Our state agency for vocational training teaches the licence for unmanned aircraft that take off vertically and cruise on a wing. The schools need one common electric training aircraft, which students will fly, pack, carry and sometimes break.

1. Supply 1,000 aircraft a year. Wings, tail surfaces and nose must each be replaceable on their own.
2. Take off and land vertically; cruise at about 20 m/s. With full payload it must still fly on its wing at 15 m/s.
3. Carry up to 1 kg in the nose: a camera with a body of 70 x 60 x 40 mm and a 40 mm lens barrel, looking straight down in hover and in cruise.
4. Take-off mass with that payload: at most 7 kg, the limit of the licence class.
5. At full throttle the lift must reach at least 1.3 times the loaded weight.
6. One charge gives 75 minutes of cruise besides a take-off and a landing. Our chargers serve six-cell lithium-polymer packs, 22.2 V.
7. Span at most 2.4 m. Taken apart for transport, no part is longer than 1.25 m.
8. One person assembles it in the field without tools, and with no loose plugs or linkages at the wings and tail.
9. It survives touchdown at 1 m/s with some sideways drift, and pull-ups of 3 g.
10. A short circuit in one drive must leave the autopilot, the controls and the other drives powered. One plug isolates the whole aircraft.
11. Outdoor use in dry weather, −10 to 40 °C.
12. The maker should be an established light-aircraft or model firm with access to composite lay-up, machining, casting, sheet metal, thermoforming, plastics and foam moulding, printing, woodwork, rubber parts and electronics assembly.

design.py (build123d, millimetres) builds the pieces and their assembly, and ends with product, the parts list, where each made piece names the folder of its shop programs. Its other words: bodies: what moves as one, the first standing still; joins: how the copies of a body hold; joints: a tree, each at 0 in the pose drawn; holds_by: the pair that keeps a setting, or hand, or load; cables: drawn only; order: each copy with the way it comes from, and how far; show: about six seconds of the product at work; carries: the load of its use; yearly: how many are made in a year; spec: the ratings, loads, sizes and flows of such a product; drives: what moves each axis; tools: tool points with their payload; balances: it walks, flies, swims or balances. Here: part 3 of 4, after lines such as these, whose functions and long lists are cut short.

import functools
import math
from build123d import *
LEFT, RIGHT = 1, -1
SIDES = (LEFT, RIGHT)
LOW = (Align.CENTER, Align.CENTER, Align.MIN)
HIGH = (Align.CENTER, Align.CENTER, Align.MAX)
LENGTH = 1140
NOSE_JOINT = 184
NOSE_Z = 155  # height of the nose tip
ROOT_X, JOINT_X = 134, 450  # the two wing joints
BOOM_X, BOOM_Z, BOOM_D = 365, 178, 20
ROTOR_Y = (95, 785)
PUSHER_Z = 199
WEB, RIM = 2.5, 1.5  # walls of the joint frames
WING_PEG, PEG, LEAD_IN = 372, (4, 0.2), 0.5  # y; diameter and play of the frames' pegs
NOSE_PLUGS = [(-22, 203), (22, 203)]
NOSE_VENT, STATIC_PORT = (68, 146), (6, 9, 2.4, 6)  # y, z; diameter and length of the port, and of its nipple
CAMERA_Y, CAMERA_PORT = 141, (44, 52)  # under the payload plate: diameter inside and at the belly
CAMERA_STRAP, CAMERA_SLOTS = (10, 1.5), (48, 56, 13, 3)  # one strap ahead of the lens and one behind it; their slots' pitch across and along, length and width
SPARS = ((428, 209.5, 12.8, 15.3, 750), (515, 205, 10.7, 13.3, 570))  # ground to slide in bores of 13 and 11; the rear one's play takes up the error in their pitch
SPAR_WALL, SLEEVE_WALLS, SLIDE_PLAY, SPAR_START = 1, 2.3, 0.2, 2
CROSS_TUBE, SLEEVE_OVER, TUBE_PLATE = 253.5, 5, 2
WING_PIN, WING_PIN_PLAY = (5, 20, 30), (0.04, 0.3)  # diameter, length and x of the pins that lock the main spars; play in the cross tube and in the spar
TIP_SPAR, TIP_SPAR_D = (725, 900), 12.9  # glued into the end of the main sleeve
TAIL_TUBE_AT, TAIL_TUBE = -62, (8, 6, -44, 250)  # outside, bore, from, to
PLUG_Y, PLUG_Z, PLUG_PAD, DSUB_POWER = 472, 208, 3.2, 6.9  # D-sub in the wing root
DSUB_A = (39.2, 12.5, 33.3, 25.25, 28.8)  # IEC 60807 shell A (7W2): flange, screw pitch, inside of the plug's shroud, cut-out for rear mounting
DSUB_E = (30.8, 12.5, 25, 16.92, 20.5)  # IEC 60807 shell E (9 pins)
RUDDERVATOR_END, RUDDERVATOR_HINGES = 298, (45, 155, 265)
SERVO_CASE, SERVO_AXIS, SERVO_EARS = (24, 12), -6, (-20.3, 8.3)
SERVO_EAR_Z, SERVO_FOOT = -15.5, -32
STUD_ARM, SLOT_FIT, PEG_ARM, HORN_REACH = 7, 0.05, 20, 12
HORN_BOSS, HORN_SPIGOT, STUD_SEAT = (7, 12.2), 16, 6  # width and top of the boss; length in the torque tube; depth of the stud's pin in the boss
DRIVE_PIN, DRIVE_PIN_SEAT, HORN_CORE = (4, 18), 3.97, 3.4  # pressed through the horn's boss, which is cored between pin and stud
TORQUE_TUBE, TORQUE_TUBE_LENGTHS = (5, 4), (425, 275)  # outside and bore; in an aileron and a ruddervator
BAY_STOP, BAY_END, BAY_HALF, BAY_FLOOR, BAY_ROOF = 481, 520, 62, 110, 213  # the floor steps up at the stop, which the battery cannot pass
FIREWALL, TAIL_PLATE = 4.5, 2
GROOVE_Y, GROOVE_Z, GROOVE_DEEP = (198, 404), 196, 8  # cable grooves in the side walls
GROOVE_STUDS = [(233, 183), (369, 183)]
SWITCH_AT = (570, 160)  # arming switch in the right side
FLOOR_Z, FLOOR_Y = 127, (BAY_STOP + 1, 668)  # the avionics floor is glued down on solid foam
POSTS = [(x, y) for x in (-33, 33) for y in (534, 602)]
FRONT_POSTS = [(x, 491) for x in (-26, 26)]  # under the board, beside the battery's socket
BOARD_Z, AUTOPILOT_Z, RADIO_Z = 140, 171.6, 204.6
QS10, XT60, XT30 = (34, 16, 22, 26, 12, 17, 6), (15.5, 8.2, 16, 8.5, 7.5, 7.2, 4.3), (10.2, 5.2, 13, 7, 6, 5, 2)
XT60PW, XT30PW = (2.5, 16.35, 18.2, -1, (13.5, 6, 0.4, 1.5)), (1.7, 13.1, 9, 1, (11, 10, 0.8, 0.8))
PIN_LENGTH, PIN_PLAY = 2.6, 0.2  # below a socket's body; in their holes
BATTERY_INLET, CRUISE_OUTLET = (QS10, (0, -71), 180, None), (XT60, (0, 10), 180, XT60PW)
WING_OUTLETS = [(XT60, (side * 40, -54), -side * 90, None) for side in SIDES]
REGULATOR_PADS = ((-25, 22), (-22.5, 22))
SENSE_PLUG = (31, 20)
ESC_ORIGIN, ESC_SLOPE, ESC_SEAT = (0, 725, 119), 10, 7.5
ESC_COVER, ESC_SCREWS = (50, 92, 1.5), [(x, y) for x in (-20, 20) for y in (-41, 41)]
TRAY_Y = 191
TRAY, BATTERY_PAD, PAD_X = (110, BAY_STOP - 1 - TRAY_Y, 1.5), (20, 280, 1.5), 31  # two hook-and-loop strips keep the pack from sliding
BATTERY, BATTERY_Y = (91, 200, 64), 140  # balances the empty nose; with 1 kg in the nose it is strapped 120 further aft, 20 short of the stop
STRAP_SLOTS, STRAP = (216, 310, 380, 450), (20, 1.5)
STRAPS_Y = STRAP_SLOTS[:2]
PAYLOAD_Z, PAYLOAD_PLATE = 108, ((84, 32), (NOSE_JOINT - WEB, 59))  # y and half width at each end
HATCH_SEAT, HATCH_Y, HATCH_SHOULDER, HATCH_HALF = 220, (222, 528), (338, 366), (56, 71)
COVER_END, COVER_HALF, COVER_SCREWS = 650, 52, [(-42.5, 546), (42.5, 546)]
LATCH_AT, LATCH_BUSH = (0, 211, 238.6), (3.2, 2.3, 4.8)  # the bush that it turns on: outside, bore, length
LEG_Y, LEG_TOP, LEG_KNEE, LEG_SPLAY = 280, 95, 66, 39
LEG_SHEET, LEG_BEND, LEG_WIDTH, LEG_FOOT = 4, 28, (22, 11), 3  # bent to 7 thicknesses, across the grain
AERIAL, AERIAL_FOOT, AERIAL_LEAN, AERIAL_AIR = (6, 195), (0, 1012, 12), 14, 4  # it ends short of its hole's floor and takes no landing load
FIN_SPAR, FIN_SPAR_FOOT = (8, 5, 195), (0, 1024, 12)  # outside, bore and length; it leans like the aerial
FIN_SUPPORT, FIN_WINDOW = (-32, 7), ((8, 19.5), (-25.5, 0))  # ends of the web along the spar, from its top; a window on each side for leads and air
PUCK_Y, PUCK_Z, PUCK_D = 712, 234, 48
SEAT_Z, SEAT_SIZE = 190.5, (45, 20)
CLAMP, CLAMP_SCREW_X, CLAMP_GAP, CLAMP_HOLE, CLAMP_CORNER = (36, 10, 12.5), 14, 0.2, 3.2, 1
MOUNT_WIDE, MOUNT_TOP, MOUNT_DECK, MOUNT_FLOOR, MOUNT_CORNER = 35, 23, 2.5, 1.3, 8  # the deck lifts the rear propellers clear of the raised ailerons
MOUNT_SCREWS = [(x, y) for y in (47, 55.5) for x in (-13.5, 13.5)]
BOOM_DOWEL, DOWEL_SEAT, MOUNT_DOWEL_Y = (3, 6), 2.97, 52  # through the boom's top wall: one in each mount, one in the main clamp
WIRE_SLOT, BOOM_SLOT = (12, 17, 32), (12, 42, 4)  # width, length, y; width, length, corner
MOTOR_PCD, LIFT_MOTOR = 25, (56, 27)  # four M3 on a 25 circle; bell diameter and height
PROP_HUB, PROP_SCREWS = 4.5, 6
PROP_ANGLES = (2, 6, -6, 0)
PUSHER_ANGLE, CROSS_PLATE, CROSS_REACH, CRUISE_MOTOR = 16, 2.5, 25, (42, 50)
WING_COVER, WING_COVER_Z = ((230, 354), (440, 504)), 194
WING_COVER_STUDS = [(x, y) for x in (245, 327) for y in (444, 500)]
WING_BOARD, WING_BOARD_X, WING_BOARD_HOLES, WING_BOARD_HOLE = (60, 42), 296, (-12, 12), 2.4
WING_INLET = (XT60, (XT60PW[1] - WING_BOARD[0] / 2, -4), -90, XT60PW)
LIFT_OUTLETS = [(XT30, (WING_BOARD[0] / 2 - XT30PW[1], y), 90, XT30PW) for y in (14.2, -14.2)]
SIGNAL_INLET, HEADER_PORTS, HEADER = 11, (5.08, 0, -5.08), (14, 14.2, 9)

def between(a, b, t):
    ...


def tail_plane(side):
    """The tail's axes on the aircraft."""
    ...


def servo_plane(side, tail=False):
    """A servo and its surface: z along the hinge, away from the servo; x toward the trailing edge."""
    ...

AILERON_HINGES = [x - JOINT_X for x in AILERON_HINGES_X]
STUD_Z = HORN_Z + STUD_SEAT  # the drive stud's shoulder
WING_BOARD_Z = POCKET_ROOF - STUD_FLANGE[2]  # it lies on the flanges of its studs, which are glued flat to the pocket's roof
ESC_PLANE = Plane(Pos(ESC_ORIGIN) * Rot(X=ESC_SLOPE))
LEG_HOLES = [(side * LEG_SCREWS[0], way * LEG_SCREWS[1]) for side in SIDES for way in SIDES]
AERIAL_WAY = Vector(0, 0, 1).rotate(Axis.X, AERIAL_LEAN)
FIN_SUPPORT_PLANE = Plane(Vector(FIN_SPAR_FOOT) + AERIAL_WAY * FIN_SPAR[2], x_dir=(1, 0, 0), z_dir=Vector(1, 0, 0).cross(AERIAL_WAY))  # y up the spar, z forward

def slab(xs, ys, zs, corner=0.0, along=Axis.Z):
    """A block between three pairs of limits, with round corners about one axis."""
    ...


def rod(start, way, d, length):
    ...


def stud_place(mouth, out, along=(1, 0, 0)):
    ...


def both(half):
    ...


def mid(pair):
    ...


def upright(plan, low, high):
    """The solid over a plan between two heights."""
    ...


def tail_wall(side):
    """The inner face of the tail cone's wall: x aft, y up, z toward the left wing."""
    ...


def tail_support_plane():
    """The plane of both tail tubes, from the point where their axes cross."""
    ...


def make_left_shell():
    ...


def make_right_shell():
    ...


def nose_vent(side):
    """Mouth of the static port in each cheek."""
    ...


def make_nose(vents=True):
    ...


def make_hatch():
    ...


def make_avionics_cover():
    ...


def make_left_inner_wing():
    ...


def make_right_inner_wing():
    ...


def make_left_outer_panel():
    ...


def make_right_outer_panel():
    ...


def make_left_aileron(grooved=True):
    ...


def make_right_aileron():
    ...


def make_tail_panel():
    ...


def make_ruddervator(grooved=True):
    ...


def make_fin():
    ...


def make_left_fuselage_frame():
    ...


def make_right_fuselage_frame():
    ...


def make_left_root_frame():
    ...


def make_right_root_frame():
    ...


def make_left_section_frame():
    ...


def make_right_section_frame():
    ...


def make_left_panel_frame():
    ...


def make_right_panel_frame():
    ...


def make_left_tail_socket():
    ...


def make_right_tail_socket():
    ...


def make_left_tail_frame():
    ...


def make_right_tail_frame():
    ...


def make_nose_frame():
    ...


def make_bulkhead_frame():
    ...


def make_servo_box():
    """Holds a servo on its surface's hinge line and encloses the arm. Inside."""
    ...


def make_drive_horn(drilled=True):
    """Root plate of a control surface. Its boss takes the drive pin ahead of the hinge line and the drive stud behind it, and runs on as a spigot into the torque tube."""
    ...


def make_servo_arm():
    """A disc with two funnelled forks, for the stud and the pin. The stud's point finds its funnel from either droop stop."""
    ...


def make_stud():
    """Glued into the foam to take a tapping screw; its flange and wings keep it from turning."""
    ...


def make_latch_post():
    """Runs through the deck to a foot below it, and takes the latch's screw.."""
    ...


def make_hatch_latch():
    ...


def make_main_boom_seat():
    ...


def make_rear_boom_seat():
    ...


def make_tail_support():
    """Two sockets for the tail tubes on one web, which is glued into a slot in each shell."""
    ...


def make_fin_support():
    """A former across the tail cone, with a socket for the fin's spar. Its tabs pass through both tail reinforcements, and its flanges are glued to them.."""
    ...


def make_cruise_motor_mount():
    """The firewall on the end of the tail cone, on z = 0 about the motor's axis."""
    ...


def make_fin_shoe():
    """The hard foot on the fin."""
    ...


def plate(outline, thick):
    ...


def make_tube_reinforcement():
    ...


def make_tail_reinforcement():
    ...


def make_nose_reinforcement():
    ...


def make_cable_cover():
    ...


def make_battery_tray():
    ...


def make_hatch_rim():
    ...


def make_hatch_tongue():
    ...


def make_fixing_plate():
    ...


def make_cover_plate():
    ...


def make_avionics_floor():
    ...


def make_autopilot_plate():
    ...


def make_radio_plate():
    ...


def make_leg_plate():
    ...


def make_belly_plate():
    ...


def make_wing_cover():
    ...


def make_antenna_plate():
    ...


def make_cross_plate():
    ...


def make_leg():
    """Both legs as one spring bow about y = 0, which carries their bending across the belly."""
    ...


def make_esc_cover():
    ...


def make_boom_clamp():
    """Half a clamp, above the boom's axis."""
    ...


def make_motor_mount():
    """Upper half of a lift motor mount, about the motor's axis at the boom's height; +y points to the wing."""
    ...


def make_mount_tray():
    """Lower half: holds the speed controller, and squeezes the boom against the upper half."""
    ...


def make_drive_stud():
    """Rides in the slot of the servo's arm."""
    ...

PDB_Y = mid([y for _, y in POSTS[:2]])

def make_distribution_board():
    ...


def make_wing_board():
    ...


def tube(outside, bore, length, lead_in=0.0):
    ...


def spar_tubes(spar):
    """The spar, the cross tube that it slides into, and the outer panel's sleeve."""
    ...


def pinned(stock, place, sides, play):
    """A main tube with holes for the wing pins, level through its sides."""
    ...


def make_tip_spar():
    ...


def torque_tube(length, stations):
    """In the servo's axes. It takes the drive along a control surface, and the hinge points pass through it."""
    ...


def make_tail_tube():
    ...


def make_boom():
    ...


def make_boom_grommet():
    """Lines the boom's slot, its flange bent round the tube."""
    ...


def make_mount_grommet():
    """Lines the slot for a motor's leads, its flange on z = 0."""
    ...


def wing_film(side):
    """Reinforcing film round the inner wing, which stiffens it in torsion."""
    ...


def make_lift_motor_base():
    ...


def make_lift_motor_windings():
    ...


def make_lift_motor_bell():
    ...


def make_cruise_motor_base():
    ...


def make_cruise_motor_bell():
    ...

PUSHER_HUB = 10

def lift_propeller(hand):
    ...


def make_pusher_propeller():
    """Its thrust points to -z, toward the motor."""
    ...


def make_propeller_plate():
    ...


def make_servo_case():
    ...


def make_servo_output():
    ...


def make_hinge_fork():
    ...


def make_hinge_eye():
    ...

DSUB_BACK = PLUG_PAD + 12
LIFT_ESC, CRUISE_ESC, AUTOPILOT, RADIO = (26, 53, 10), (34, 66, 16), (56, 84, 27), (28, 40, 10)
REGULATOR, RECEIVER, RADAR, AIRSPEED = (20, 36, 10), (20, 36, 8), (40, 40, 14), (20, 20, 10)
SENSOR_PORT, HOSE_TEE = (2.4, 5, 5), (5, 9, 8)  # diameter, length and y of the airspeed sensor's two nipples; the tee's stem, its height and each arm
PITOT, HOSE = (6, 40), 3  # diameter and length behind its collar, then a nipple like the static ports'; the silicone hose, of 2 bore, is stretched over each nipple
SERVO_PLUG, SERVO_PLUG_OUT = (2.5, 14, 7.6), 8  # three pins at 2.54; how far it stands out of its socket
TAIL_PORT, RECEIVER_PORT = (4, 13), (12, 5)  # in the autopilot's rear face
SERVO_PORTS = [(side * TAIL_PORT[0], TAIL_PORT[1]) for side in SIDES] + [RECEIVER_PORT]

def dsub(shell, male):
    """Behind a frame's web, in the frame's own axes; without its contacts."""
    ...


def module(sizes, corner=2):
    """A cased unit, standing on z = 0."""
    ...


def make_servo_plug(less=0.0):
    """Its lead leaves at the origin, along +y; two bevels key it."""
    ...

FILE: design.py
def make_autopilot():
    wide, long, high = AUTOPILOT
    with BuildPart() as unit:
        add(module((wide, long, high - 4), 3))  # carrier
        with BuildSketch(Plane.XY.offset(high - 4)):  # the damped sensor cube
            Rectangle(38, 38)
        extrude(amount=4)
        chamfer(unit.edges().filter_by(Axis.Z).group_by(Axis.Z)[-1], 5)
        add([Pos(x, long / 2 + SERVO_PLUG_OUT, z) * make_servo_plug(0.02) for x, z in SERVO_PORTS], mode=Mode.SUBTRACT)
    return unit.part


def make_battery():
    with BuildPart() as pack:
        add(slab(both(BATTERY[0] / 2), (0, BATTERY[1]), (0, BATTERY[2]), 4, Axis.Y))
    return pack.part


def make_strap():
    wide, thick = STRAP
    with BuildPart() as strap:
        for grow, mode in ((thick, Mode.ADD), (0, Mode.SUBTRACT)):
            add(slab(both(BATTERY[0] / 2 + grow), both(wide / 2), (-TRAY[2] - BATTERY_PAD[2] - grow, BATTERY[2] + grow), 1 + grow, Axis.Y), mode=mode)
    return strap.part


def make_camera_strap():
    (wide, thick), half = CAMERA_STRAP, (CAMERA_SLOTS[0] - CAMERA_SLOTS[3]) / 2
    with BuildPart() as strap:
        add(slab(both(half + thick), both(wide / 2), (-thick, 3 + thick), thick, Axis.Y))
        add(slab(both(half), both(wide / 2), (0, 3)), mode=Mode.SUBTRACT)
    return strap.part


def keyed(kind, less, zs):
    """The section of a power plug along z; two bevels on the minus side key it."""
    with BuildSketch() as section:
        Rectangle(kind[0] - 2 * less, kind[1] - 2 * less)
        chamfer(section.vertices().group_by(Axis.X)[0], kind[1] / 4 - less * (2 - math.sqrt(2)))
    return upright(section.sketch, *zs)


def power_socket(kind):
    """Stands upright, its mouth on z = 0."""
    _, _, long, _, deep, pitch, pin = kind
    with BuildPart() as socket:
        add(keyed(kind, 0, (-long, 0)))
        add(keyed(kind, 0.8, (-deep, 0)), mode=Mode.SUBTRACT)
        add([rod((x, 0, -long), (0, 0, -1), pin, PIN_LENGTH) for x in both(pitch / 2)])
    return socket.part


def lying_socket(kind, lying):
    """Its mouth is on z = 0; two poles and two retaining legs turn down into the board."""
    (_, thick, _, _, deep, pitch, _), (pin, reach, long, plus, (apart, ahead, leg, wide)) = kind, lying
    down, drop, legs = Vector(0, -plus, 0), thick / 2 + PIN_LENGTH, ahead - reach
    with BuildPart() as socket:
        add(keyed(kind, 0, (-long, 0)))
        add(slab(both(apart / 2 + 0.5), (0, -plus * thick / 2), (legs - 1, legs + 1)))  # the legs' seats
        add(keyed(kind, 0.8, (-deep, 0)), mode=Mode.SUBTRACT)
        for x in both(pitch / 2):
            add(slab((x - 1, x + 1), both(1), (-reach - 1, -deep - 1)))
            add(rod((x, 0, -reach), down, pin, drop))
        with BuildSketch(Plane((0, 0, legs), x_dir=(1, 0, 0), z_dir=down).offset(thick / 2)), GridLocations(apart, 0, 2, 1):
            if wide > leg:
                SlotOverall(wide, leg, rotation=90)
            else:
                Circle(leg / 2)
        extrude(amount=PIN_LENGTH)
    return socket.part


def power_plug(kind):
    with BuildPart() as plug:
        add(keyed(kind, 0, (0, kind[3])))
        add(keyed(kind, 0.78, (-kind[4], 0)))
    return plug.part


def header_ports():
    """Where the lead leaves each plug of the servo header, on the wing board."""
    return [Pos(WING_BOARD[0] / 2 + SERVO_PLUG_OUT, y, 1.6 + HEADER[2] / 2) * Rot(Z=-90) for y in HEADER_PORTS]


def make_servo_header():
    """In the wing board's axes; without its pins."""
    long, wide, high = HEADER
    with BuildPart() as header:
        add(slab((WING_BOARD[0] / 2 - long, WING_BOARD[0] / 2), both(wide / 2), (1.6, 1.6 + high)))
        add([port * make_servo_plug(0.02) for port in header_ports()], mode=Mode.SUBTRACT)
    return header.part


def make_airspeed_sensor():
    d, long, apart = SENSOR_PORT
    with BuildPart() as sensor:
        add(module(AIRSPEED))
        with Locations(*[(0, y, AIRSPEED[2]) for y in both(apart)]):
            Cylinder(d / 2, long, align=LOW)
            Cylinder(0.6, long, align=LOW, mode=Mode.SUBTRACT)
    return sensor.part


def make_hose_tee():
    """Pushed onto the sensor's static nipple, with an arm toward each cheek."""
    stem, high, arm = HOSE_TEE
    with BuildPart() as tee:
        Cylinder(stem / 2, high + 2, align=LOW)
        add(rod((-arm, 0, high), (1, 0, 0), SENSOR_PORT[0], 2 * arm))
        Cylinder(SENSOR_PORT[0] / 2 - 0.02, SENSOR_PORT[1], align=LOW, mode=Mode.SUBTRACT)
        Cylinder(0.6, high + 0.8, align=LOW, mode=Mode.SUBTRACT)
        add(rod((-arm, 0, high), (1, 0, 0), 1.1, 2 * arm), mode=Mode.SUBTRACT)
    return tee.part


def make_static_port():
    d, long, nipple, reach = STATIC_PORT
    with BuildPart() as port:
        Cylinder(d / 2, long, align=HIGH)
        Cylinder(nipple / 2, long + reach, align=HIGH)
        Hole(0.6)
    return port.part


def make_satellite_receiver():
    with BuildPart() as puck:
        Cylinder(PUCK_D / 2, 12, align=LOW)
        fillet(puck.edges().group_by(Axis.Z)[-1], 3)
        Cylinder(PUCK_D / 2 - 4, 17, align=LOW)
        fillet(puck.edges().group_by(Axis.Z)[-1], 2)
        with Locations((0, 0, 17)):
            Hole(PUCK_D / 2 - 9, 1)
        add(rod((0, -PUCK_D / 2 - 1, 6.5), (0, 1, 0), 5, 7), mode=Mode.SUBTRACT)
    return puck.part


def make_receiver_plug():
    with BuildPart() as elbow:
        add(slab(both(5.5), (-PUCK_D / 2 - 12, -PUCK_D / 2), (1, 13), 3, Axis.Y))
        add(rod((0, -PUCK_D / 2, 6.5), (0, 1, 0), 5.04, 6))
    return elbow.part


def make_pitot_tube():
    (d, long), (nipple, reach) = PITOT, STATIC_PORT[2:]
    with BuildPart() as pitot:
        Cylinder(d / 2, long, align=LOW)
        Cylinder(5, 3, align=HIGH)
        fillet(pitot.edges().group_by(Axis.Z)[0], 2)
        Cylinder(nipple / 2, long + reach, align=LOW)
        Hole(0.6)
        with Locations((0, 0, long - 2)):
            Hole(1, long + 1)
    return pitot.part


def make_aerial():
    with BuildPart() as aerial:
        Cylinder(AERIAL[0] / 2, AERIAL[1], align=LOW)
    return aerial.part


def make_arming_switch():
    with BuildPart() as switch:
        Cylinder(4, 22, align=HIGH)
        Cylinder(5.5, 1.5, align=LOW)
        Cylinder(3, 3, align=LOW)
    return switch.part


# ---------------------------------------------------------------- bought: fasteners

HEADS = {"ISO4762": {3: (5.5, 3)}, "ISO7380": {3: (5.7, 1.65)}, "ISO7045": {2: (4, 1.6)}, "TAPPING": {2.2: (4.2, 1.8)}}


def screw(standard, d, length):
    with BuildPart() as fastener:
        Cylinder(d / 2, length, align=HIGH)
        if standard == "ISO10642":
            Cone(d / 2, 1.12 * d, 0.62 * d, align=HIGH)
            top = 0
        else:
            across, top = HEADS[standard][d]
            Cylinder(across / 2, top, align=LOW)
            fillet(fastener.edges().group_by(Axis.Z)[-1], 0.3 if standard == "ISO4762" else 0.7 * top)
        with BuildSketch(Plane.XY.offset(top)):
            RegularPolygon(0.4 * d, 6)
        extrude(amount=-0.35 * d, mode=Mode.SUBTRACT)
    return fastener.part

def dowel(d, length):
    with BuildPart() as pin:
        Cylinder(d / 2, length, align=LOW)
        chamfer(pin.edges().filter_by(GeomType.CIRCLE), 0.1 * d)
    return pin.part


def make_wing_pin():
    """Without its spring ball and its cord."""
    with BuildPart() as pin:
        Cylinder(WING_PIN[0] / 2, WING_PIN[1], align=LOW)
        chamfer(pin.edges().filter_by(GeomType.CIRCLE).group_by(Axis.Z)[-1], 0.5)
        Cylinder(5, 8, align=HIGH)  # knob
    return pin.part


def make_tee_nut():
    """Without its prongs."""
    with BuildPart() as nut:
        Cylinder(4.5, 0.8, align=LOW)
        Cylinder(2, 3, align=HIGH)
        Hole(1.5)
    return nut.part


def make_insert():
    with BuildPart() as insert:
        Cylinder(2, 4, align=HIGH)
        Hole(1.5)
    return insert.part


def standoff(length, stud):
    with BuildPart() as post:
        with BuildSketch():
            RegularPolygon(2.75, 6, major_radius=False)
        extrude(amount=length)
        if stud:
            Cylinder(1.5, stud, align=HIGH)
        with Locations((0, 0, length)):
            Hole(1.5, 7 if stud else None)
    return post.part


def make_propeller_nut():
    with BuildPart() as nut:
        with BuildSketch():
            RegularPolygon(5, 6, major_radius=False)
        extrude(amount=5.2)
        Cylinder(4.7, 7, align=LOW)
        Hole(3)
    return nut.part


# ---------------------------------------------------------------- where the copies stand

OVER = Rot(X=180)
SURFACES = [servo_plane(side, tail) for tail in (False, True) for side in SIDES]  # left and right aileron, left and right ruddervator
HINGES = [plane.offset(z).location for plane, stations in zip(SURFACES, [AILERON_HINGES] * 2 + [RUDDERVATOR_HINGES] * 2) for z in stations]
MOUNTS = [Pos(side * BOOM_X, y, BOOM_Z) * Rot(Z=turn) for side in SIDES for y, turn in zip(ROTOR_Y, (0, 180))]  # left front, left rear, right front, right rear
ROTORS = [mount * Pos(Z=MOUNT_TOP) * Rot(Z=angle) for mount, angle in zip(MOUNTS, PROP_ANGLES)]
CLAMPS = [Pos(side * BOOM_X, spar[0], BOOM_Z) for side in SIDES for spar in SPARS]
BULKHEAD = Plane((0, NOSE_JOINT, 0), x_dir=(-1, 0, 0), z_dir=(0, 1, 0)).location
NOSE_FACE = Plane.XZ.offset(-NOSE_JOINT).location
STERN = Plane((0, LENGTH, PUSHER_Z), x_dir=(-1, 0, 0), z_dir=(0, 1, 0)).location
PUSHER = STERN * Pos(Z=CROSS_PLATE) * Rot(Z=90 + PUSHER_ANGLE)
TRAY_TOP, BOARD_TOP, AUTOPILOT_TOP = BAY_FLOOR + TRAY[2], BOARD_Z + 1.6, AUTOPILOT_Z + 3
BATTERY_Z = TRAY_TOP + BATTERY_PAD[2]
AUTOPILOT_Y, RADIO_Y, REAR_ROW_X, REAR_ROW_Y = 570, 582, 27, 642
SERVO_PLUG_Y = AUTOPILOT_Y + AUTOPILOT[1] / 2 + SERVO_PLUG_OUT
AIRSPEED_Y, SWITCH_X, LIFT_ESC_Y = 95, -80.6, 9
AIRSPEED_TOP = PAYLOAD_Z + 3 + AIRSPEED[2]
PITOT_NIPPLE, STATIC_NIPPLE = (Vector(0, AIRSPEED_Y + y, AIRSPEED_TOP) for y in both(SENSOR_PORT[2]))
PDB = Pos(0, PDB_Y, BOARD_Z)
WING_BOARDS = [Pos(side * WING_BOARD_X, PLUG_Y, WING_BOARD_Z) * Rot(Z=turn) * OVER for side, turn in zip(SIDES, (0, 180))]


def across(x):
    """Aft, up and toward the left tip, on the plane at x."""
    return Plane.YZ.offset(x).location


def toward(at, way):
    return Plane(at, z_dir=way).location


def spanwise(side, start, spar):
    return toward((side * start, *spar[:2]), (side, 0, 0))


def circle(reach, z):
    return [Rot(Z=45 + 90 * k) * Pos(reach, 0, z) for k in range(4)]


def root_plug(side, way):
    return Plane((side * ROOT_X, PLUG_Y, PLUG_Z), x_dir=(0, side * way, 0), z_dir=(side * way, 0, 0)).location


def mouth(socket):
    """The mouth of a power socket, on its board, with plus toward +x."""
    (_, thick, long, *_), at, turn, lying = socket
    return Pos(*at, 1.6) * Rot(Z=turn) * (Pos(0, -lying[1], thick / 2) * Rot(X=90) * Rot(Z=90 - 90 * lying[3]) if lying else Pos(Z=long))


WING_SOCKETS, WING_PLUGS = ([root_plug(side, way) for side in SIDES] for way in (-1, 1))
NOSE_SOCKETS, NOSE_PINS = ([face * Pos(*at) for at in NOSE_PLUGS] for face in (BULKHEAD, NOSE_FACE))
GROOVE_PLACES = [stud_place((side * BAY_HALF, y, z), (-side, 0, 0), (0, 1, 0)) for side in SIDES for y, z in GROOVE_STUDS]
WING_COVER_PLACES = [Pos(side * x, y, WING_COVER_Z + 1.5) * OVER for side in SIDES for x, y in WING_COVER_STUDS]
WING_BOARD_PLACES = [Pos(side * WING_BOARD_X, PLUG_Y + y, WING_BOARD_Z) * OVER for side in SIDES for y in WING_BOARD_HOLES]
LEG_PLACES = [Pos(x, LEG_Y + y, LEG_TOP) for x, y in LEG_HOLES]
BATTERY_MOUTH, OUTLET_MOUTHS = PDB * mouth(BATTERY_INLET), [PDB * mouth(socket) for socket in WING_OUTLETS]
ANGLE_MOUTHS = [*[place * mouth(WING_INLET) for place in WING_BOARDS], PDB * mouth(CRUISE_OUTLET)]  # left wing, right wing, cruise controller
LIFT_MOUTHS = [place * mouth(socket) for place in WING_BOARDS for socket in LIFT_OUTLETS]
HEADER_PLUGS = [place * port for place in WING_BOARDS for port in header_ports()]
ESC_PLACES = [ESC_PLANE.location * Pos(x, y, ESC_SEAT) for x, y in ESC_SCREWS]
COVER_PLACES = [Pos(x, y, HATCH_SEAT - 4) for x, y in COVER_SCREWS]

if __name__ == "__main__":
    main_spar, main_cross_tube, main_sleeve = spar_tubes(SPARS[0])
    main_cross_tube = pinned(main_cross_tube, spanwise(LEFT, -CROSS_TUBE / 2, SPARS[0]), SIDES, WING_PIN_PLAY[0])
    main_spar = pinned(main_spar, spanwise(LEFT, SPAR_START, SPARS[0]), [LEFT], WING_PIN_PLAY[1])
    rear_spar, rear_cross_tube, rear_sleeve = spar_tubes(SPARS[1])
    tube_plate, tail_plate, cable_cover, leg_plate = make_tube_reinforcement(), make_tail_reinforcement(), make_cable_cover(), make_leg_plate()
    stud, tee_nut, insert, strap, wing_cover, wing_board = make_stud(), make_tee_nut(), make_insert(), make_strap(), make_wing_cover(), make_wing_board()
    tail_panel, ruddervator, tail_tube, hinge_fork, hinge_eye = make_tail_panel(), make_ruddervator(), make_tail_tube(), make_hinge_fork(), make_hinge_eye()
    servo_box, servo_case, servo_output, servo_arm, horn, drive_stud = make_servo_box(), make_servo_case(), make_servo_output(), make_servo_arm(), make_drive_horn(), make_drive_stud()
    main_seat, rear_seat, clamp, boom, mount, mount_tray = make_main_boom_seat(), make_rear_boom_seat(), make_boom_clamp(), make_boom(), make_motor_mount(), make_mount_tray()
    motor_base, windings, bell, prop_plate, lift_esc = make_lift_motor_base(), make_lift_motor_windings(), make_lift_motor_bell(), make_propeller_plate(), module(LIFT_ESC)
    clockwise, anticlockwise = lift_propeller(-1), lift_propeller(1)
    wing_socket, wing_plug, nose_socket, nose_plug = dsub(DSUB_A, False), dsub(DSUB_A, True), dsub(DSUB_E, False), dsub(DSUB_E, True)
    short_post, tall_post, servo_plug, servo_header, static_port = standoff(10, 0), standoff(30, 6), make_servo_plug(), make_servo_header(), make_static_port()
    outlet_socket, angle_socket, lift_socket, xt60_plug, xt30_plug = power_socket(XT60), lying_socket(XT60, XT60PW), lying_socket(XT30, XT30PW), power_plug(XT60), power_plug(XT30)
    aileron_tube, ruddervator_tube = (torque_tube(length, stations) for length, stations in zip(TORQUE_TUBE_LENGTHS, (AILERON_HINGES, RUDDERVATOR_HINGES)))
    drive_pin, boom_dowel, battery_pad = dowel(*DRIVE_PIN), dowel(*BOOM_DOWEL), plate(Rectangle(*BATTERY_PAD[:2]), BATTERY_PAD[2])
    button = {length: screw("ISO7380", 3, length) for length in (6, 8, 10, 12, 20)}
    cap_6, cap_30, sunk, arm_screw, tapper = screw("ISO4762", 3, 6), screw("ISO4762", 3, 30), screw("ISO10642", 3, 8), screw("ISO7045", 2, 4), screw("TAPPING", 2.2, 6.5)
    assembly = Compound(children=[
        make_left_shell(),  # Left shell-1
        make_right_shell(),  # Right shell-1
        make_nose(),  # Nose-1
        make_hatch(),  # Hatch-1
        make_avionics_cover(),  # Avionics cover-1
        make_fin(),  # Fin-1
        make_fin_shoe(),  # Fin shoe-1
        toward(FIN_SPAR_FOOT, AERIAL_WAY) * tube(*FIN_SPAR, LEAD_IN),  # Fin spar-1
        FIN_SUPPORT_PLANE.location * make_fin_support(),  # Fin support-1
        make_left_inner_wing(),  # Left inner wing-1
        make_right_inner_wing(),  # Right inner wing-1
        wing_film(LEFT),  # Left wing film-1
        wing_film(RIGHT),  # Right wing film-1
        make_left_outer_panel(),  # Left outer panel-1
        make_right_outer_panel(),  # Right outer panel-1
        SURFACES[0].location * make_left_aileron(),  # Left aileron-1
        SURFACES[1].location * make_right_aileron(),  # Right aileron-1
        *[tail_plane(side).location * tail_panel for side in SIDES],  # Tail panel
        *[plane.location * ruddervator for plane in SURFACES[2:]],  # Ruddervator
        NOSE_FACE * make_nose_frame(),  # Nose frame-1
        BULKHEAD * make_bulkhead_frame(),  # Bulkhead frame-1
        across(ROOT_X) * make_left_fuselage_frame(),  # Left fuselage frame-1
        across(-ROOT_X) * make_right_fuselage_frame(),  # Right fuselage frame-1
        across(ROOT_X) * make_left_root_frame(),  # Left root frame-1
        across(-ROOT_X) * make_right_root_frame(),  # Right root frame-1
        across(JOINT_X) * make_left_section_frame(),  # Left section frame-1
        across(-JOINT_X) * make_right_section_frame(),  # Right section frame-1
        across(JOINT_X) * make_left_panel_frame(),  # Left panel frame-1
        across(-JOINT_X) * make_right_panel_frame(),  # Right panel frame-1
        tail_plane(LEFT).location * make_left_tail_socket(),  # Left tail socket-1
        tail_plane(RIGHT).location * make_right_tail_socket(),  # Right tail socket-1
        tail_plane(LEFT).location * make_left_tail_frame(),  # Left tail frame-1
        tail_plane(RIGHT).location * make_right_tail_frame(),  # Right tail frame-1
        tail_support_plane()[0].location * make_tail_support(),  # Tail support-1
        *[tail_plane(side).location * Pos(TAIL_TUBE_AT, 0, TAIL_TUBE[2]) * tail_tube for side in SIDES],  # Tail tube
        *[tail_wall(side).location * Pos(Z=-TAIL_PLATE * (side == LEFT)) * tail_plate for side in SIDES],  # Tail reinforcement
        spanwise(LEFT, -CROSS_TUBE / 2, SPARS[0]) * main_cross_tube,  # Main cross tube-1
        spanwise(LEFT, -CROSS_TUBE / 2, SPARS[1]) * rear_cross_tube,  # Rear cross tube-1
        *[spanwise(side, SPAR_START, SPARS[0]) * main_spar for side in SIDES],  # Main spar
        *[toward((side * WING_PIN[2], SPARS[0][0] - SPARS[0][3] / 2 - 0.1, SPARS[0][1]), (0, 1, 0)) * make_wing_pin() for side in SIDES],  # Wing pin
        *[spanwise(side, SPAR_START, SPARS[1]) * rear_spar for side in SIDES],  # Rear spar
        *[spanwise(side, JOINT_X + WEB, SPARS[0]) * main_sleeve for side in SIDES],  # Main sleeve
        *[spanwise(side, JOINT_X + WEB, SPARS[1]) * rear_sleeve for side in SIDES],  # Rear sleeve
        *[spanwise(side, TIP_SPAR[0], SPARS[0]) * make_tip_spar() for side in SIDES],  # Tip spar
        *[across(side * BAY_HALF - TUBE_PLATE * (side == RIGHT)) * tube_plate for side in SIDES],  # Tube reinforcement
        *[across(side * (BAY_HALF - 0.75) - 0.75) * cable_cover for side in SIDES],  # Cable cover
        *[place * stud for place in GROOVE_PLACES + WING_COVER_PLACES + WING_BOARD_PLACES],  # Stud
        Pos(LATCH_AT) * make_latch_post(),  # Latch post-1
        *[toward(nose_vent(side), (side, 0, 0)) * static_port for side in SIDES],  # Static port
        *[place * Pos(Z=1.5) * tapper for place in GROOVE_PLACES + WING_COVER_PLACES],  # Cover screw
        *[place * Pos(Z=1.6) * tapper for place in WING_BOARD_PLACES],  # Board screw
        Pos(Z=PAYLOAD_Z) * make_nose_reinforcement(),  # Nose reinforcement-1
        *[Pos(0, CAMERA_Y + y, PAYLOAD_Z) * make_camera_strap() for y in both(CAMERA_SLOTS[1] / 2)],  # Camera strap
        Pos(Z=HATCH_SEAT) * make_hatch_rim(),  # Hatch rim-1
        Pos(Z=HATCH_SEAT - 0.5) * make_hatch_tongue(),  # Hatch tongue-1
        Pos(LATCH_AT) * make_hatch_latch(),  # Hatch latch-1
        Pos(LATCH_AT) * tube(*LATCH_BUSH),  # Latch bush-1
        Pos(LATCH_AT) * Pos(Z=LATCH_BUSH[2] - 1) * tube(6, LATCH_BUSH[0], 1),  # Friction washer-1
        Pos(LATCH_AT) * Pos(Z=LATCH_BUSH[2]) * tube(6, 2.7, 0.5),  # Latch washer-1
        Pos(LATCH_AT) * Pos(Z=LATCH_BUSH[2] + 0.5) * screw("TAPPING", 2.2, 9.5),  # Latch screw-1
        Pos(Z=HATCH_SEAT - 4) * make_fixing_plate(),  # Fixing plate-1
        Pos(Z=HATCH_SEAT - 1) * make_cover_plate(),  # Cover plate-1
        *[place * Pos(Z=5) * button[6] for place in COVER_PLACES],  # Avionics screw
        *[Pos(0, LEG_Y, LEG_TOP + z) * leg_plate for z in (0, 3)],  # Leg plate
        Pos(Y=LEG_Y) * make_leg(),  # Leg-1
        *[place * Pos(Z=-LEG_SHEET) * OVER * button[12] for place in LEG_PLACES],  # Leg screw
        *[place * Pos(Z=6) * tee_nut for place in LEG_PLACES],  # Tee nut
        *[place * Pos(Z=3) * tee_nut for place in ESC_PLACES],  # Tee nut
        *[place * OVER * tee_nut for place in COVER_PLACES],  # Tee nut
        ESC_PLANE.offset(ESC_SEAT).location * make_belly_plate(),  # Belly plate-1
        ESC_PLANE.offset(ESC_SEAT).location * make_esc_cover(),  # ESC cover-1
        ESC_PLANE.offset(ESC_SEAT).location * module(CRUISE_ESC),  # Cruise ESC-1
        *[place * Pos(Z=-ESC_COVER[2]) * OVER * button[6] for place in ESC_PLACES],  # ESC cover screw
        Pos(0, TRAY_Y + TRAY[1] / 2, BAY_FLOOR) * make_battery_tray(),  # Battery tray-1
        *[Pos(side * PAD_X, TRAY_Y + TRAY[1] / 2, TRAY_TOP) * battery_pad for side in SIDES],  # Battery pad
        Pos(0, BATTERY_Y, BATTERY_Z) * make_battery(),  # Battery-1
        *[Pos(0, y, BATTERY_Z) * strap for y in STRAPS_Y],  # Battery strap
        BATTERY_MOUTH * power_socket(QS10),  # Battery socket-1
        BATTERY_MOUTH * power_plug(QS10),  # Battery plug-1
        *[place * outlet_socket for place in OUTLET_MOUTHS],  # Outlet socket
        *[place * angle_socket for place in ANGLE_MOUTHS],  # Angle socket
        *[place * xt60_plug for place in OUTLET_MOUTHS + ANGLE_MOUTHS],  # Power plug
        *[place * lift_socket for place in LIFT_MOUTHS],  # Lift socket
        *[place * xt30_plug for place in LIFT_MOUTHS],  # Lift plug
        *[place * servo_header for place in WING_BOARDS],  # Servo header
        Pos(Z=FLOOR_Z) * make_avionics_floor(),  # Avionics floor-1
        PDB * make_distribution_board(),  # Distribution board-1
        Pos(Z=AUTOPILOT_Z) * make_autopilot_plate(),  # Autopilot plate-1
        Pos(Z=RADIO_Z) * make_radio_plate(),  # Radio plate-1
        *[Pos(x, y, FLOOR_Z + 3) * short_post for x, y in POSTS + FRONT_POSTS],  # Short standoff
        *[Pos(x, y, z) * tall_post for z in (BOARD_TOP, AUTOPILOT_TOP) for x, y in POSTS],  # Tall standoff
        *[Pos(x, y, FLOOR_Z) * OVER * button[8] for x, y in POSTS + FRONT_POSTS],  # Stack screw
        *[Pos(x, y, RADIO_Z + 2) * button[8] for x, y in POSTS],  # Stack screw
        *[Pos(x, y, BOARD_TOP) * button[6] for x, y in FRONT_POSTS],  # Front post screw
        Pos(0, AUTOPILOT_Y, AUTOPILOT_TOP) * make_autopilot(),  # Autopilot-1
        *[Pos(x, SERVO_PLUG_Y, AUTOPILOT_TOP + z) * servo_plug for x, z in SERVO_PORTS],  # Servo plug
        *[place * servo_plug for place in HEADER_PLUGS],  # Servo plug
        Pos(-REAR_ROW_X, REAR_ROW_Y, AUTOPILOT_TOP) * module(REGULATOR),  # Servo regulator-1
        Pos(REAR_ROW_X, REAR_ROW_Y, AUTOPILOT_TOP) * module(RECEIVER),  # Control receiver-1
        Pos(0, REAR_ROW_Y, FLOOR_Z + 3) * module(RADAR),  # Landing radar-1
        Pos(0, RADIO_Y, RADIO_Z + 2) * module(RADIO),  # Telemetry radio-1
        toward(AERIAL_FOOT, AERIAL_WAY) * make_aerial(),  # Aerial-1
        Pos(0, PUCK_Y, PUCK_Z - 2) * make_antenna_plate(),  # Antenna plate-1
        Pos(0, PUCK_Y, PUCK_Z) * make_satellite_receiver(),  # Satellite receiver-1
        Pos(0, PUCK_Y, PUCK_Z) * make_receiver_plug(),  # Receiver plug-1
        toward((SWITCH_X, *SWITCH_AT), (-1, 0, 0)) * make_arming_switch(),  # Arming switch-1
        toward((0, 0, NOSE_Z), (0, 1, 0)) * make_pitot_tube(),  # Pitot tube-1
        Pos(0, AIRSPEED_Y, PAYLOAD_Z + 3) * make_airspeed_sensor(),  # Airspeed sensor-1
        Pos(STATIC_NIPPLE) * make_hose_tee(),  # Hose tee-1
        *[place * wing_socket for place in WING_SOCKETS],  # Wing socket
        *[place * wing_plug for place in WING_PLUGS],  # Wing plug
        *[place * nose_socket for place in NOSE_SOCKETS],  # Nose socket
        *[place * nose_plug for place in NOSE_PINS],  # Nose plug
        *[place * Pos(X=x) * OVER * sunk for place in WING_SOCKETS + WING_PLUGS for x in both(DSUB_A[2] / 2)],  # Plug screw
        *[place * Pos(X=x) * OVER * sunk for place in NOSE_SOCKETS + NOSE_PINS for x in both(DSUB_E[2] / 2)],  # Plug screw
        *[place * wing_board for place in WING_BOARDS],  # Wing board
        *[Pos(side * mid(WING_COVER[0]), mid(WING_COVER[1]), WING_COVER_Z) * Rot(Z=turn) * wing_cover for side, turn in zip(SIDES, (0, 180))],  # Wing cover
        *[plane.location * servo_box for plane in SURFACES[:2]],  # Aileron servo box
        *[plane.location * servo_box for plane in SURFACES[2:]],  # Tail servo box
        *[plane.location * servo_case for plane in SURFACES],  # Servo case
        *[plane.location * servo_output for plane in SURFACES],  # Servo output
        *[plane.location * servo_arm for plane in SURFACES],  # Servo arm
        *[plane.offset(-2.5).location * arm_screw for plane in SURFACES],  # Arm screw
        *[plane.location * Pos(x, 0, SERVO_EAR_Z + 2) * tapper for plane in SURFACES for x in SERVO_EARS],  # Servo screw
        *[plane.location * horn for plane in SURFACES],  # Drive horn
        *[plane.location * Pos(STUD_ARM, 0, STUD_Z) * drive_stud for plane in SURFACES],  # Drive stud
        *[plane.location * Pos(-STUD_ARM, 0, HORN_BOSS[1] - DRIVE_PIN[1]) * drive_pin for plane in SURFACES],  # Drive pin
        *[plane.location * aileron_tube for plane in SURFACES[:2]],  # Aileron tube
        *[plane.location * ruddervator_tube for plane in SURFACES[2:]],  # Ruddervator tube
        *[place * hinge_fork for place in HINGES],  # Hinge fork
        *[place * hinge_eye for place in HINGES],  # Hinge eye
        *[Pos(side * BOOM_X, SPARS[0][0], SEAT_Z) * main_seat for side in SIDES],  # Main boom seat
        *[Pos(side * BOOM_X, SPARS[1][0], SEAT_Z) * rear_seat for side in SIDES],  # Rear boom seat
        *[place * Pos(x, 0, CLAMP[2]) * OVER * insert for place in CLAMPS for x in both(CLAMP_SCREW_X)],  # Insert
        *[STERN * place * insert for place in circle(CROSS_REACH, 0)],  # Insert
        *[place * turn * clamp for place in CLAMPS for turn in (Rot(), OVER)],  # Boom clamp
        *[place * Pos(x, 0, -CLAMP[2]) * OVER * cap_30 for place in CLAMPS for x in both(CLAMP_SCREW_X)],  # Clamp screw
        *[Pos(side * BOOM_X, 0, BOOM_Z) * boom for side in SIDES],  # Boom
        *[Pos(side * BOOM_X, PLUG_Y, BOOM_Z) * make_boom_grommet() for side in SIDES],  # Boom grommet
        *[place * Pos(0, MOUNT_DOWEL_Y, CLAMP[2]) * OVER * boom_dowel for place in MOUNTS],  # Boom dowel
        *[place * Pos(Z=CLAMP[2]) * OVER * boom_dowel for place in CLAMPS[::2]],  # Boom dowel
        *[place * mount for place in MOUNTS],  # Motor mount
        *[place * mount_tray for place in MOUNTS],  # Mount tray
        *[place * Pos(0, WIRE_SLOT[2], MOUNT_TOP) * make_mount_grommet() for place in MOUNTS],  # Mount grommet
        *[place * Pos(x, y, -CLAMP[2]) * OVER * button[20] for place in MOUNTS for x, y in MOUNT_SCREWS],  # Mount screw
        *[place * Pos(0, LIFT_ESC_Y, MOUNT_FLOOR - CLAMP[2]) * lift_esc for place in MOUNTS],  # Lift ESC
        *[place * Pos(Z=MOUNT_TOP) * motor_base for place in MOUNTS],  # Lift motor base
        *[place * Pos(Z=MOUNT_TOP) * windings for place in MOUNTS],  # Lift motor windings
        *[place * bell for place in ROTORS],  # Lift motor bell
        *[place * hole * OVER * button[6] for place in MOUNTS for hole in circle(MOTOR_PCD / 2, MOUNT_TOP - MOUNT_DECK)],  # Motor screw
        *[STERN * hole * OVER * button[6] for hole in circle(MOTOR_PCD / 2, 0)],  # Motor screw
        *[ROTORS[k] * Pos(Z=LIFT_MOTOR[1]) * clockwise for k in (0, 3)],  # Clockwise propeller
        *[ROTORS[k] * Pos(Z=LIFT_MOTOR[1]) * anticlockwise for k in (1, 2)],  # Anticlockwise propeller
        *[place * Pos(Z=LIFT_MOTOR[1] + PROP_HUB) * prop_plate for place in ROTORS],  # Propeller plate
        *[place * Pos(x, 0, LIFT_MOTOR[1] + PROP_HUB + 2) * button[10] for place in ROTORS for x in both(PROP_SCREWS)],  # Propeller screw
        STERN * Pos(Z=-FIREWALL) * make_cruise_motor_mount(),  # Cruise motor mount-1
        STERN * make_cross_plate(),  # Cross plate-1
        *[STERN * place * cap_6 for place in circle(CROSS_REACH, CROSS_PLATE)],  # Cross plate screw
        STERN * Pos(Z=CROSS_PLATE) * make_cruise_motor_base(),  # Cruise motor base-1
        PUSHER * make_cruise_motor_bell(),  # Cruise motor bell-1
        PUSHER * Pos(Z=CRUISE_MOTOR[1]) * make_pusher_propeller(),  # Pusher propeller-1
        PUSHER * Pos(Z=CRUISE_MOTOR[1] + PUSHER_HUB) * tube(12, 6.4, 1.6),  # Pusher washer-1
        PUSHER * Pos(Z=CRUISE_MOTOR[1] + PUSHER_HUB + 1.6) * make_propeller_nut(),  # Pusher nut-1
    ])


# ---------------------------------------------------------------- the product

BLACK, WHITE, YELLOW, ANODISED = "#141414 plastic", "#f3f1ea plastic", "yellow plastic", "black anodised"
UP, DOWN, FORE, AFT = (0, 0, 1), (0, 0, -1), (0, -1, 0), (0, 1, 0)
HANDS = ("Left", "Right")
SURFACE_NAMES = ("left aileron", "right aileron", "left ruddervator", "right ruddervator")
SURFACE_COPIES = ("Left aileron-1", "Right aileron-1", "Ruddervator-1", "Ruddervator-2")
FIXED_COPIES = ("Left outer panel-1", "Right outer panel-1", "Tail panel-1", "Tail panel-2")
TORQUE_TUBES = ("Aileron tube-1", "Aileron tube-2", "Ruddervator tube-1", "Ruddervator tube-2")
SERVO_BOXES = ("Aileron servo box-1", "Aileron servo box-2", "Tail servo box-1", "Tail servo box-2")
ROTOR_NAMES = ("left front rotor", "left rear rotor", "right front rotor", "right rear rotor")
PROPELLERS = ("Clockwise propeller-1", "Anticlockwise propeller-1", "Anticlockwise propeller-2", "Clockwise propeller-2")
SHELLS = ("Left shell-1", "Right shell-1")
POLES, AWG = ("red", "black"), {8: 6.5, 12: 4.5, 16: 3, 20: 2}  # silicone wire: diameter over the insulation


def made(names, material, finish, **more):
    return {name: {"folder": name.lower().replace(" ", "_"), "material": material, "finish": finish, **more} for name in ([names] if isinstance(names, str) else names)}


def bought(name, what, material, finish, grams, **more):
    return {name: {"bought": what, "material": material, "finish": finish, "grams": grams, **more}}


def thread(d, start, end, male=False):
    return {"male": male, "d": d, "pitch": {2: 0.4, 3: 0.5, 6: 1}[d], "from": list(start), "to": list(end)}


def base_threads(depth):
    return [thread(3, tuple(hole.position), tuple(hole.position + (0, 0, depth))) for hole in circle(MOTOR_PCD / 2, 0)]


def dsub_threads(shell):
    return [thread(3, (x, 0, PLUG_PAD), (x, 0, PLUG_PAD + 4.8)) for x in both(shell[2] / 2)]


def some(name, count, group=0, after=0):
    """The copies of one group, where each group has count of them."""
    return [f"{name}-{after + group * count + k + 1}" for k in range(count)]


def put(copies, way=None, travel=30, **more):
    step = {"put": [copies] if isinstance(copies, str) else list(copies), **more}
    return step if way is None else {**step, "from": list(way), "travel": travel}


def aside(name, steps, way, travel):
    """A group that is built on the bench and then fitted."""
    return [{"group": name, "steps": steps}, put("@" + name, way, travel)]


def lead(d, colour, *corners):
    """A cable along straight runs, with each corner rounded."""
    points = [Vector(p) for p in corners]
    ways = [(b - a).normalized() for a, b in zip(points, points[1:])]
    through = [(points[0], ways[0])]
    for corner, before, after in zip(points[1:], ways, ways[1:]):
        cut = max(3.2 * d * math.tan(math.radians(before.get_angle(after)) / 2), 1.5 * d)
        through += [(corner - before * cut, before), (corner + after * cut, after)]
    through.append((points[-1], ways[-1]))
    kept = [through[0]] + [b for a, b in zip(through, through[1:]) if (b[0] - a[0]).length > 0.5]
    return {"d": d, "finish": colour + " rubber", "through": [["airframe", [round(v, 2) for v in at], [round(v, 4) for v in way]] for at, way in kept]}


def servo_lead(*corners):
    """Ground, supply and signal, one above the other."""
    return [lead(1.2, colour, *[(x, y, z + rise) for x, y, z in corners]) for colour, rise in (("brown", -1.5), ("red", 0), ("orange", 1.5))]


def lead_ends(place, kind):
    """Where the plus and the minus lead leave a power plug."""
    return [tuple((place * Pos(way * kind[5] / 2, 0, kind[3])).position) for way in (1, -1)]

def side_leads(side):
    """The harness of one wing, one boom and one tail servo."""
    def flipped(d, colour, *corners):
        return lead(d, colour, *[(side * x, y, z) for x, y, z in corners])

    def unflipped(x, y, z):
        return side * x, y, z

    k, socket, plug, flank = SIDES.index(side), ROOT_X - DSUB_BACK, ROOT_X + DSUB_BACK, AUTOPILOT[0] / 2
    leads = []
    for colour, way, start, end in zip(POLES, (-side, side), lead_ends(OUTLET_MOUTHS[k], XT60), lead_ends(ANGLE_MOUTHS[k], XT60)):
        y, start, end = PLUG_Y + way * DSUB_POWER, unflipped(*start), unflipped(*end)
        leads.append(flipped(AWG[12], colour, start, (*start[:2], 181), (46, y, PLUG_Z), (socket, y, PLUG_Z)))
        leads.append(flipped(AWG[12], colour, (plug, y, PLUG_Z), (160, y, PLUG_Z), (190, *end[1:]), end))
    inlet = unflipped(*(WING_BOARDS[k] * Pos(-WING_BOARD[0] / 2, SIGNAL_INLET, 3.7)).position)
    leads.append(flipped(3, "white", (flank, 545, 191), (45, 545, 191), (45, 520, 191), (56, 505, 188), (56, PLUG_Y, 188), (56, PLUG_Y, PLUG_Z), (socket, PLUG_Y, PLUG_Z)))
    leads.append(flipped(3, "white", (plug, PLUG_Y, PLUG_Z), (195, PLUG_Y, PLUG_Z), (246, between(PLUG_Y, inlet[1], 0.9), inlet[2] + 1), (256, *inlet[1:]), inlet))
    signals = [unflipped(*place.position) for place in HEADER_PLUGS[3 * k:3 * k + 3]]
    for place, signal in zip(LIFT_MOUTHS[2 * k:2 * k + 2], signals[::2]):
        way = 1 if signal[1] > PLUG_Y else -1
        rotor, starts = ROTOR_Y[way > 0], [*[unflipped(*end) for end in lead_ends(place, XT30)], signal]
        for d, colour, (u, y, z), x in zip((AWG[16], AWG[16], 1.5), (*POLES, "white"), starts, (BOOM_X - 3.2, BOOM_X + 3.2, BOOM_X)):
            leads.append(flipped(d, colour, (u, y, z), (x, y, z), (x, y, BOOM_Z - 3), (x, rotor - way * (LIFT_ESC_Y + LIFT_ESC[1] / 2), BOOM_Z - 3)))
        for colour, x in (("red", -3.1), ("black", 0), ("yellow", 3.1)):
            y, top = rotor - way * (WIRE_SLOT[2] + 2), BOOM_Z + MOUNT_TOP + 2.4
            leads.append(flipped(AWG[16], colour, (BOOM_X + x, y, BOOM_Z - 1.2), (BOOM_X + x, y, top), (BOOM_X + x, rotor - way * 16.8, top)))
    aileron, tail = ([tuple(SURFACES[j].from_local_coords((-12, 0, z))) for z in (SERVO_FOOT - 9.5, SERVO_FOOT)] for j in (0, 2))
    to_aileron = [signals[1], (373.5, *signals[1][1:]), (373.5, 485, 196), (407, 485, 196), (407, 535, 196), *aileron]
    port, window = TAIL_PORT[0], mid(FIN_WINDOW[0])
    to_tail = [*[(x, y, AUTOPILOT_TOP + TAIL_PORT[1]) for x, y in ((port, SERVO_PLUG_Y), (port, 900), (window, 950), (window, 1000), (port, 1035), (port, 1055))], *tail]
    for corners in (to_aileron, to_tail):
        leads += servo_lead(*[(side * x, y, z) for x, y, z in corners])
    groove = BAY_HALF + GROOVE_DEEP / 2
    leads.append(flipped(3, "grey", (flank, 552, 184), (45.5, 552, 184), (45.5, 522, 184), (57, 505, 184), (57, 440, 184), (57, 410, 191), (groove, 388, GROOVE_Z), (groove, 213, GROOVE_Z),
                         (NOSE_PLUGS[1][0], 213, NOSE_PLUGS[1][1]), (NOSE_PLUGS[1][0], NOSE_JOINT + DSUB_BACK, NOSE_PLUGS[1][1])))
    return leads


def fuselage_leads():
    def on_esc(x, y, above=0):
        return tuple(ESC_PLANE.from_local_coords((x, y, ESC_SEAT + CRUISE_ESC[2] + above)))

    rear, flank, gap, row = AUTOPILOT_Y + AUTOPILOT[1] / 2, AUTOPILOT[0] / 2, 43.5, REAR_ROW_Y - REGULATOR[1] / 2
    feed = Vector(AERIAL_FOOT) + AERIAL_WAY * (AERIAL[1] - 4) + FIN_SUPPORT_PLANE.z_dir * (AERIAL[0] / 2)
    leads = []
    for colour, (pin, at, top), (u, v, w), (x, y) in zip(POLES, lead_ends(BATTERY_MOUTH, QS10), lead_ends(ANGLE_MOUTHS[2], XT60), REGULATOR_PADS):
        pack = BATTERY_Y + BATTERY[1]
        leads.append(lead(AWG[8], colour, (pin, pack, 168), (pin, pack + 22, 168), (pin, pack + 45, 190), (pin, 438, 190), (pin, 463, 212), (pin, at, 212), (pin, at, top)))
        leads.append(lead(AWG[12], colour, (u, v, w), (u, v + 8, w), (u, 640, 158), on_esc(u, -24, 18), on_esc(u, -24)))
        leads.append(lead(AWG[20], colour, (x, PDB_Y + y, BOARD_TOP), (x, PDB_Y + y, 158), (x, 668, 158), (x, 668, 180), (x, row + REGULATOR[1], 180)))
    x, y = SENSE_PLUG[0], PDB_Y + SENSE_PLUG[1]
    leads.append(lead(2, "red", (x, y, BOARD_TOP), (x, y, 154), (gap, y - 8, 154), (gap, y - 8, 186), (flank, y - 8, 186)))
    for colour, x, window in (("red", -6, -11.3), ("black", 6, 11.3), ("yellow", 10.7, 16.2)):
        motor = PUSHER_Z - math.sqrt((CRUISE_MOTOR[0] / 2) ** 2 - x * x)
        leads.append(lead(AWG[12], colour, on_esc(x, 24), on_esc(x, 24, 18), (window, 950, 180), (window, 1000, 180.5), (x, 1050, 180), (x, 1092, 184), (x, 1118, 163), (x, LENGTH + 5.5, 163), (x, LENGTH + 5.5, motor)))
    for side in SIDES:  # static hoses
        port, arm = nose_vent(side) - (side * STATIC_PORT[1], 0, 0), STATIC_NIPPLE + (side * HOSE_TEE[0] / 2, 0, HOSE_TEE[1])
        leads.append(lead(HOSE, "white", port, port - (side * (STATIC_PORT[3] + 9), 0, 0), (side * 22, arm.Y, arm.Z), arm))
    return leads + [
        lead(1.5, "white", (0, rear, 180), on_esc(0, -14, 40), on_esc(0, -14)),
        *[lead(2, colour, (x, row, 180), (x, rear, 180)) for colour, x in (("red", -24), ("black", -21))],
        *servo_lead(*[(x, y, AUTOPILOT_TOP + RECEIVER_PORT[1]) for x, y in ((RECEIVER_PORT[0], SERVO_PLUG_Y), (RECEIVER_PORT[0], REAR_ROW_Y), (REAR_ROW_X - RECEIVER[0] / 2, REAR_ROW_Y))]),
        lead(2, "grey", (RADAR[0] / 2, REAR_ROW_Y, 137), (gap, REAR_ROW_Y, 137), (gap, REAR_ROW_Y, 192), (gap, 590, 192), (flank, 590, 192)),
        lead(3, "black", (0, PUCK_Y - 30, PUCK_Z + 1), (0, PUCK_Y - 30, 194), (0, rear, 194)),
        lead(2, "grey", (-RADIO[0] / 2, 588, 210), (-gap, 588, 210), (-gap, 588, 192), (-flank, 588, 192)),
        lead(2, "black", (8, RADIO_Y + RADIO[1] / 2, 210), (8, 620, 210), (8, 650, 203), (8, 920, 203), (0, 945, feed.Z), feed),
        lead(1.5, "yellow", (SWITCH_X + 22, *SWITCH_AT), (-gap, *SWITCH_AT), (-gap, SWITCH_AT[0], 186), (-flank, SWITCH_AT[0], 186)),
        lead(2, "grey", (NOSE_PLUGS[1][0], NOSE_JOINT - DSUB_BACK, NOSE_PLUGS[1][1]), (22, 150, 203), (14, AIRSPEED_Y, 190), (7, AIRSPEED_Y, 150), (7, AIRSPEED_Y, AIRSPEED_TOP)),
        lead(HOSE, "white", (0, PITOT[1], NOSE_Z), (PITOT_NIPPLE.X, PITOT_NIPPLE.Y, NOSE_Z), PITOT_NIPPLE),  # pitot hose
    ]


def glued(piece, *hosts):
    return [[piece, host, "glue"] for host in hosts]


PDB_SOCKETS = ("Battery socket-1", "Outlet socket-1", "Outlet socket-2", "Angle socket-3")


def wing_sockets(k):
    return [f"Angle socket-{k + 1}", *some("Lift socket", 2, k), f"Servo header-{k + 1}"]


def joins():
    found = glued(*SHELLS)
    for piece in ("Fin", "Bulkhead frame", "Cruise motor mount", "Battery tray", "Avionics floor", "Belly plate", "Fixing plate", "Hatch rim", "Antenna plate",
                  "Tail support", "Main cross tube", "Rear cross tube", "Latch post"):
        found += glued(piece + "-1", *SHELLS)
    found += glued("Fin spar-1", "Fin-1", "Fin support-1", *SHELLS) + glued("Fin support-1", *some("Tail reinforcement", 2))
    found += glued("Leg plate-1", "Leg plate-2", *SHELLS) + glued("Leg plate-2", *SHELLS)
    found += glued("Nose-1", "Nose frame-1", "Nose reinforcement-1", "Pitot tube-1", *some("Static port", 2)) + glued("Battery tray-1", *some("Battery pad", 2))
    for pair in (("Fin shoe", "Fin"), ("Aerial", "Fin"), ("Hatch tongue", "Hatch"), ("Cover plate", "Avionics cover"), ("Arming switch", "Right shell")):
        found += glued(*[name + "-1" for name in pair])
    found += glued("Autopilot plate-1", "Autopilot-1", "Servo regulator-1", "Control receiver-1")
    for pair in (("Airspeed sensor", "Nose reinforcement"), ("Cruise ESC", "ESC cover"), ("Landing radar", "Avionics floor"), ("Telemetry radio", "Radio plate"),
                 ("Satellite receiver", "Antenna plate")):
        found += glued(*[name + "-1" for name in pair])
    found += [["Nose frame-1", "Bulkhead frame-1", "snap"], ["Hose tee-1", "Airspeed sensor-1", "press"]]
    found += [[socket, "Distribution board-1", "solder"] for socket in PDB_SOCKETS] + [[socket, f"Wing board-{k + 1}", "solder"] for k in range(2) for socket in wing_sockets(k)]
    found += [["Hatch-1", "Hatch rim-1", "rests"]]
    found += [[pin, "Main cross tube-1", "press"] for pin in some("Wing pin", 2)]
    found += [["Battery plug-1", "Battery socket-1", "press"], ["Receiver plug-1", "Satellite receiver-1", "press"], *[[plug, "Autopilot-1", "press"] for plug in some("Servo plug", 3)]]
    found += [[plug, socket, "press"] for plug, socket in zip(some("Power plug", 5) + some("Lift plug", 4), some("Outlet socket", 2) + some("Angle socket", 3) + some("Lift socket", 4))]
    found += [[plug, f"Servo header-{k + 1}", "press"] for k in range(2) for plug in some("Servo plug", 3, k + 1)]
    found += [[strap, piece, "tie"] for strap in some("Battery strap", 2) for piece in ("Battery-1", "Battery tray-1")]
    found += [[strap, "Nose reinforcement-1", "tie"] for strap in some("Camera strap", 2)]
    found += [[nut, plate, "press"] for nut, plate in zip(some("Tee nut", 10), ["Leg plate-2"] * 4 + ["Belly plate-1"] * 4 + ["Fixing plate-1"] * 2)]
    found += [[insert, "Cruise motor mount-1", "press"] for insert in some("Insert", 4, after=8)]
    for k, hand in enumerate(HANDS):
        n, wing, panel = k + 1, f"{hand} inner wing-1", FIXED_COPIES[k]
        found += glued(SHELLS[k], f"Tube reinforcement-{n}", f"Tail reinforcement-{n}", f"{hand} fuselage frame-1", f"{hand} tail socket-1", SERVO_BOXES[2 + k], *some("Stud", 2, k))
        found += glued(f"Tail reinforcement-{n}", "Cruise motor mount-1")
        for cross in ("Main cross tube-1", "Rear cross tube-1"):
            found += glued(cross, f"Tube reinforcement-{n}", f"{hand} fuselage frame-1")
        found += glued(wing, f"{hand} root frame-1", f"{hand} section frame-1", f"{hand} wing film-1", SERVO_BOXES[k], *some("Stud", 4, k, 4), *some("Stud", 2, k, 12))
        for j, which in enumerate(("Main", "Rear")):
            seat = f"{which} boom seat-{n}"
            found += glued(f"{which} spar-{n}", wing, seat, f"{hand} root frame-1", f"{hand} section frame-1") + glued(seat, wing)
            found += glued(f"{which} sleeve-{n}", panel, f"{hand} panel frame-1") + [[insert, seat, "press"] for insert in some("Insert", 2, 2 * k + j)]
        found += glued(f"Tip spar-{n}", panel, f"Main sleeve-{n}") + glued(f"Boom grommet-{n}", f"Boom-{n}") + [[f"Boom dowel-{4 + n}", f"Boom clamp-{4 * k + 1}", "press"]]
        found += glued(f"{hand} panel frame-1", panel) + glued(f"Tail panel-{n}", f"{hand} tail frame-1", f"Tail tube-{n}")
        found += [[f"{hand} {a}-1", f"{hand} {b}-1", "snap"] for a, b in (("fuselage frame", "root frame"), ("section frame", "panel frame"), ("tail socket", "tail frame"))]
    for k in range(4):
        n = k + 1
        found += glued(FIXED_COPIES[k], *some("Hinge fork", 3, k)) + glued(SURFACE_COPIES[k], f"Drive horn-{n}", *some("Hinge eye", 3, k)) + glued(f"Lift ESC-{n}", f"Mount tray-{n}")
        found += glued(TORQUE_TUBES[k], SURFACE_COPIES[k], f"Drive horn-{n}") + [[f"Drive pin-{n}", f"Drive horn-{n}", "press"]]
        found += glued(f"Mount grommet-{n}", f"Motor mount-{n}") + [[f"Boom dowel-{n}", f"Motor mount-{n}", "press"]]
        found += [[f"Boom-{k // 2 + 1}", half, "clamp"] for half in (f"Motor mount-{n}", f"Mount tray-{n}", *some("Boom clamp", 2, k))]
    # The drive studs and all screws of motors, propellers, mounts, clamps and legs are set with thread lock; it is not listed
    return found


def shell_steps(k):
    """What is glued into one open fuselage shell."""
    inward = (-SIDES[k], 0, 0)
    return [put(SHELLS[k]), put([f"Tube reinforcement-{k + 1}", f"Tail reinforcement-{k + 1}", *some("Stud", 2, k)], inward, 80),
            put(f"Cable cover-{k + 1}", inward, 80), put(some("Cover screw", 2, k), inward, 80)]


def frame_steps(frame, plugs, screws, way):
    """A joint frame with its D-subs; way points into its foam."""
    return [put(frame), put(plugs, way, 20), put(screws, -Vector(way), 15)]


def servo_steps(k):
    n, out = k + 1, SURFACES[k].z_dir
    return [put([f"Servo case-{n}", f"Servo output-{n}"], out, 45), put(some("Servo screw", 2, k), out, 30), put(f"Servo arm-{n}", out, 15), put(f"Arm screw-{n}", out, 15)]
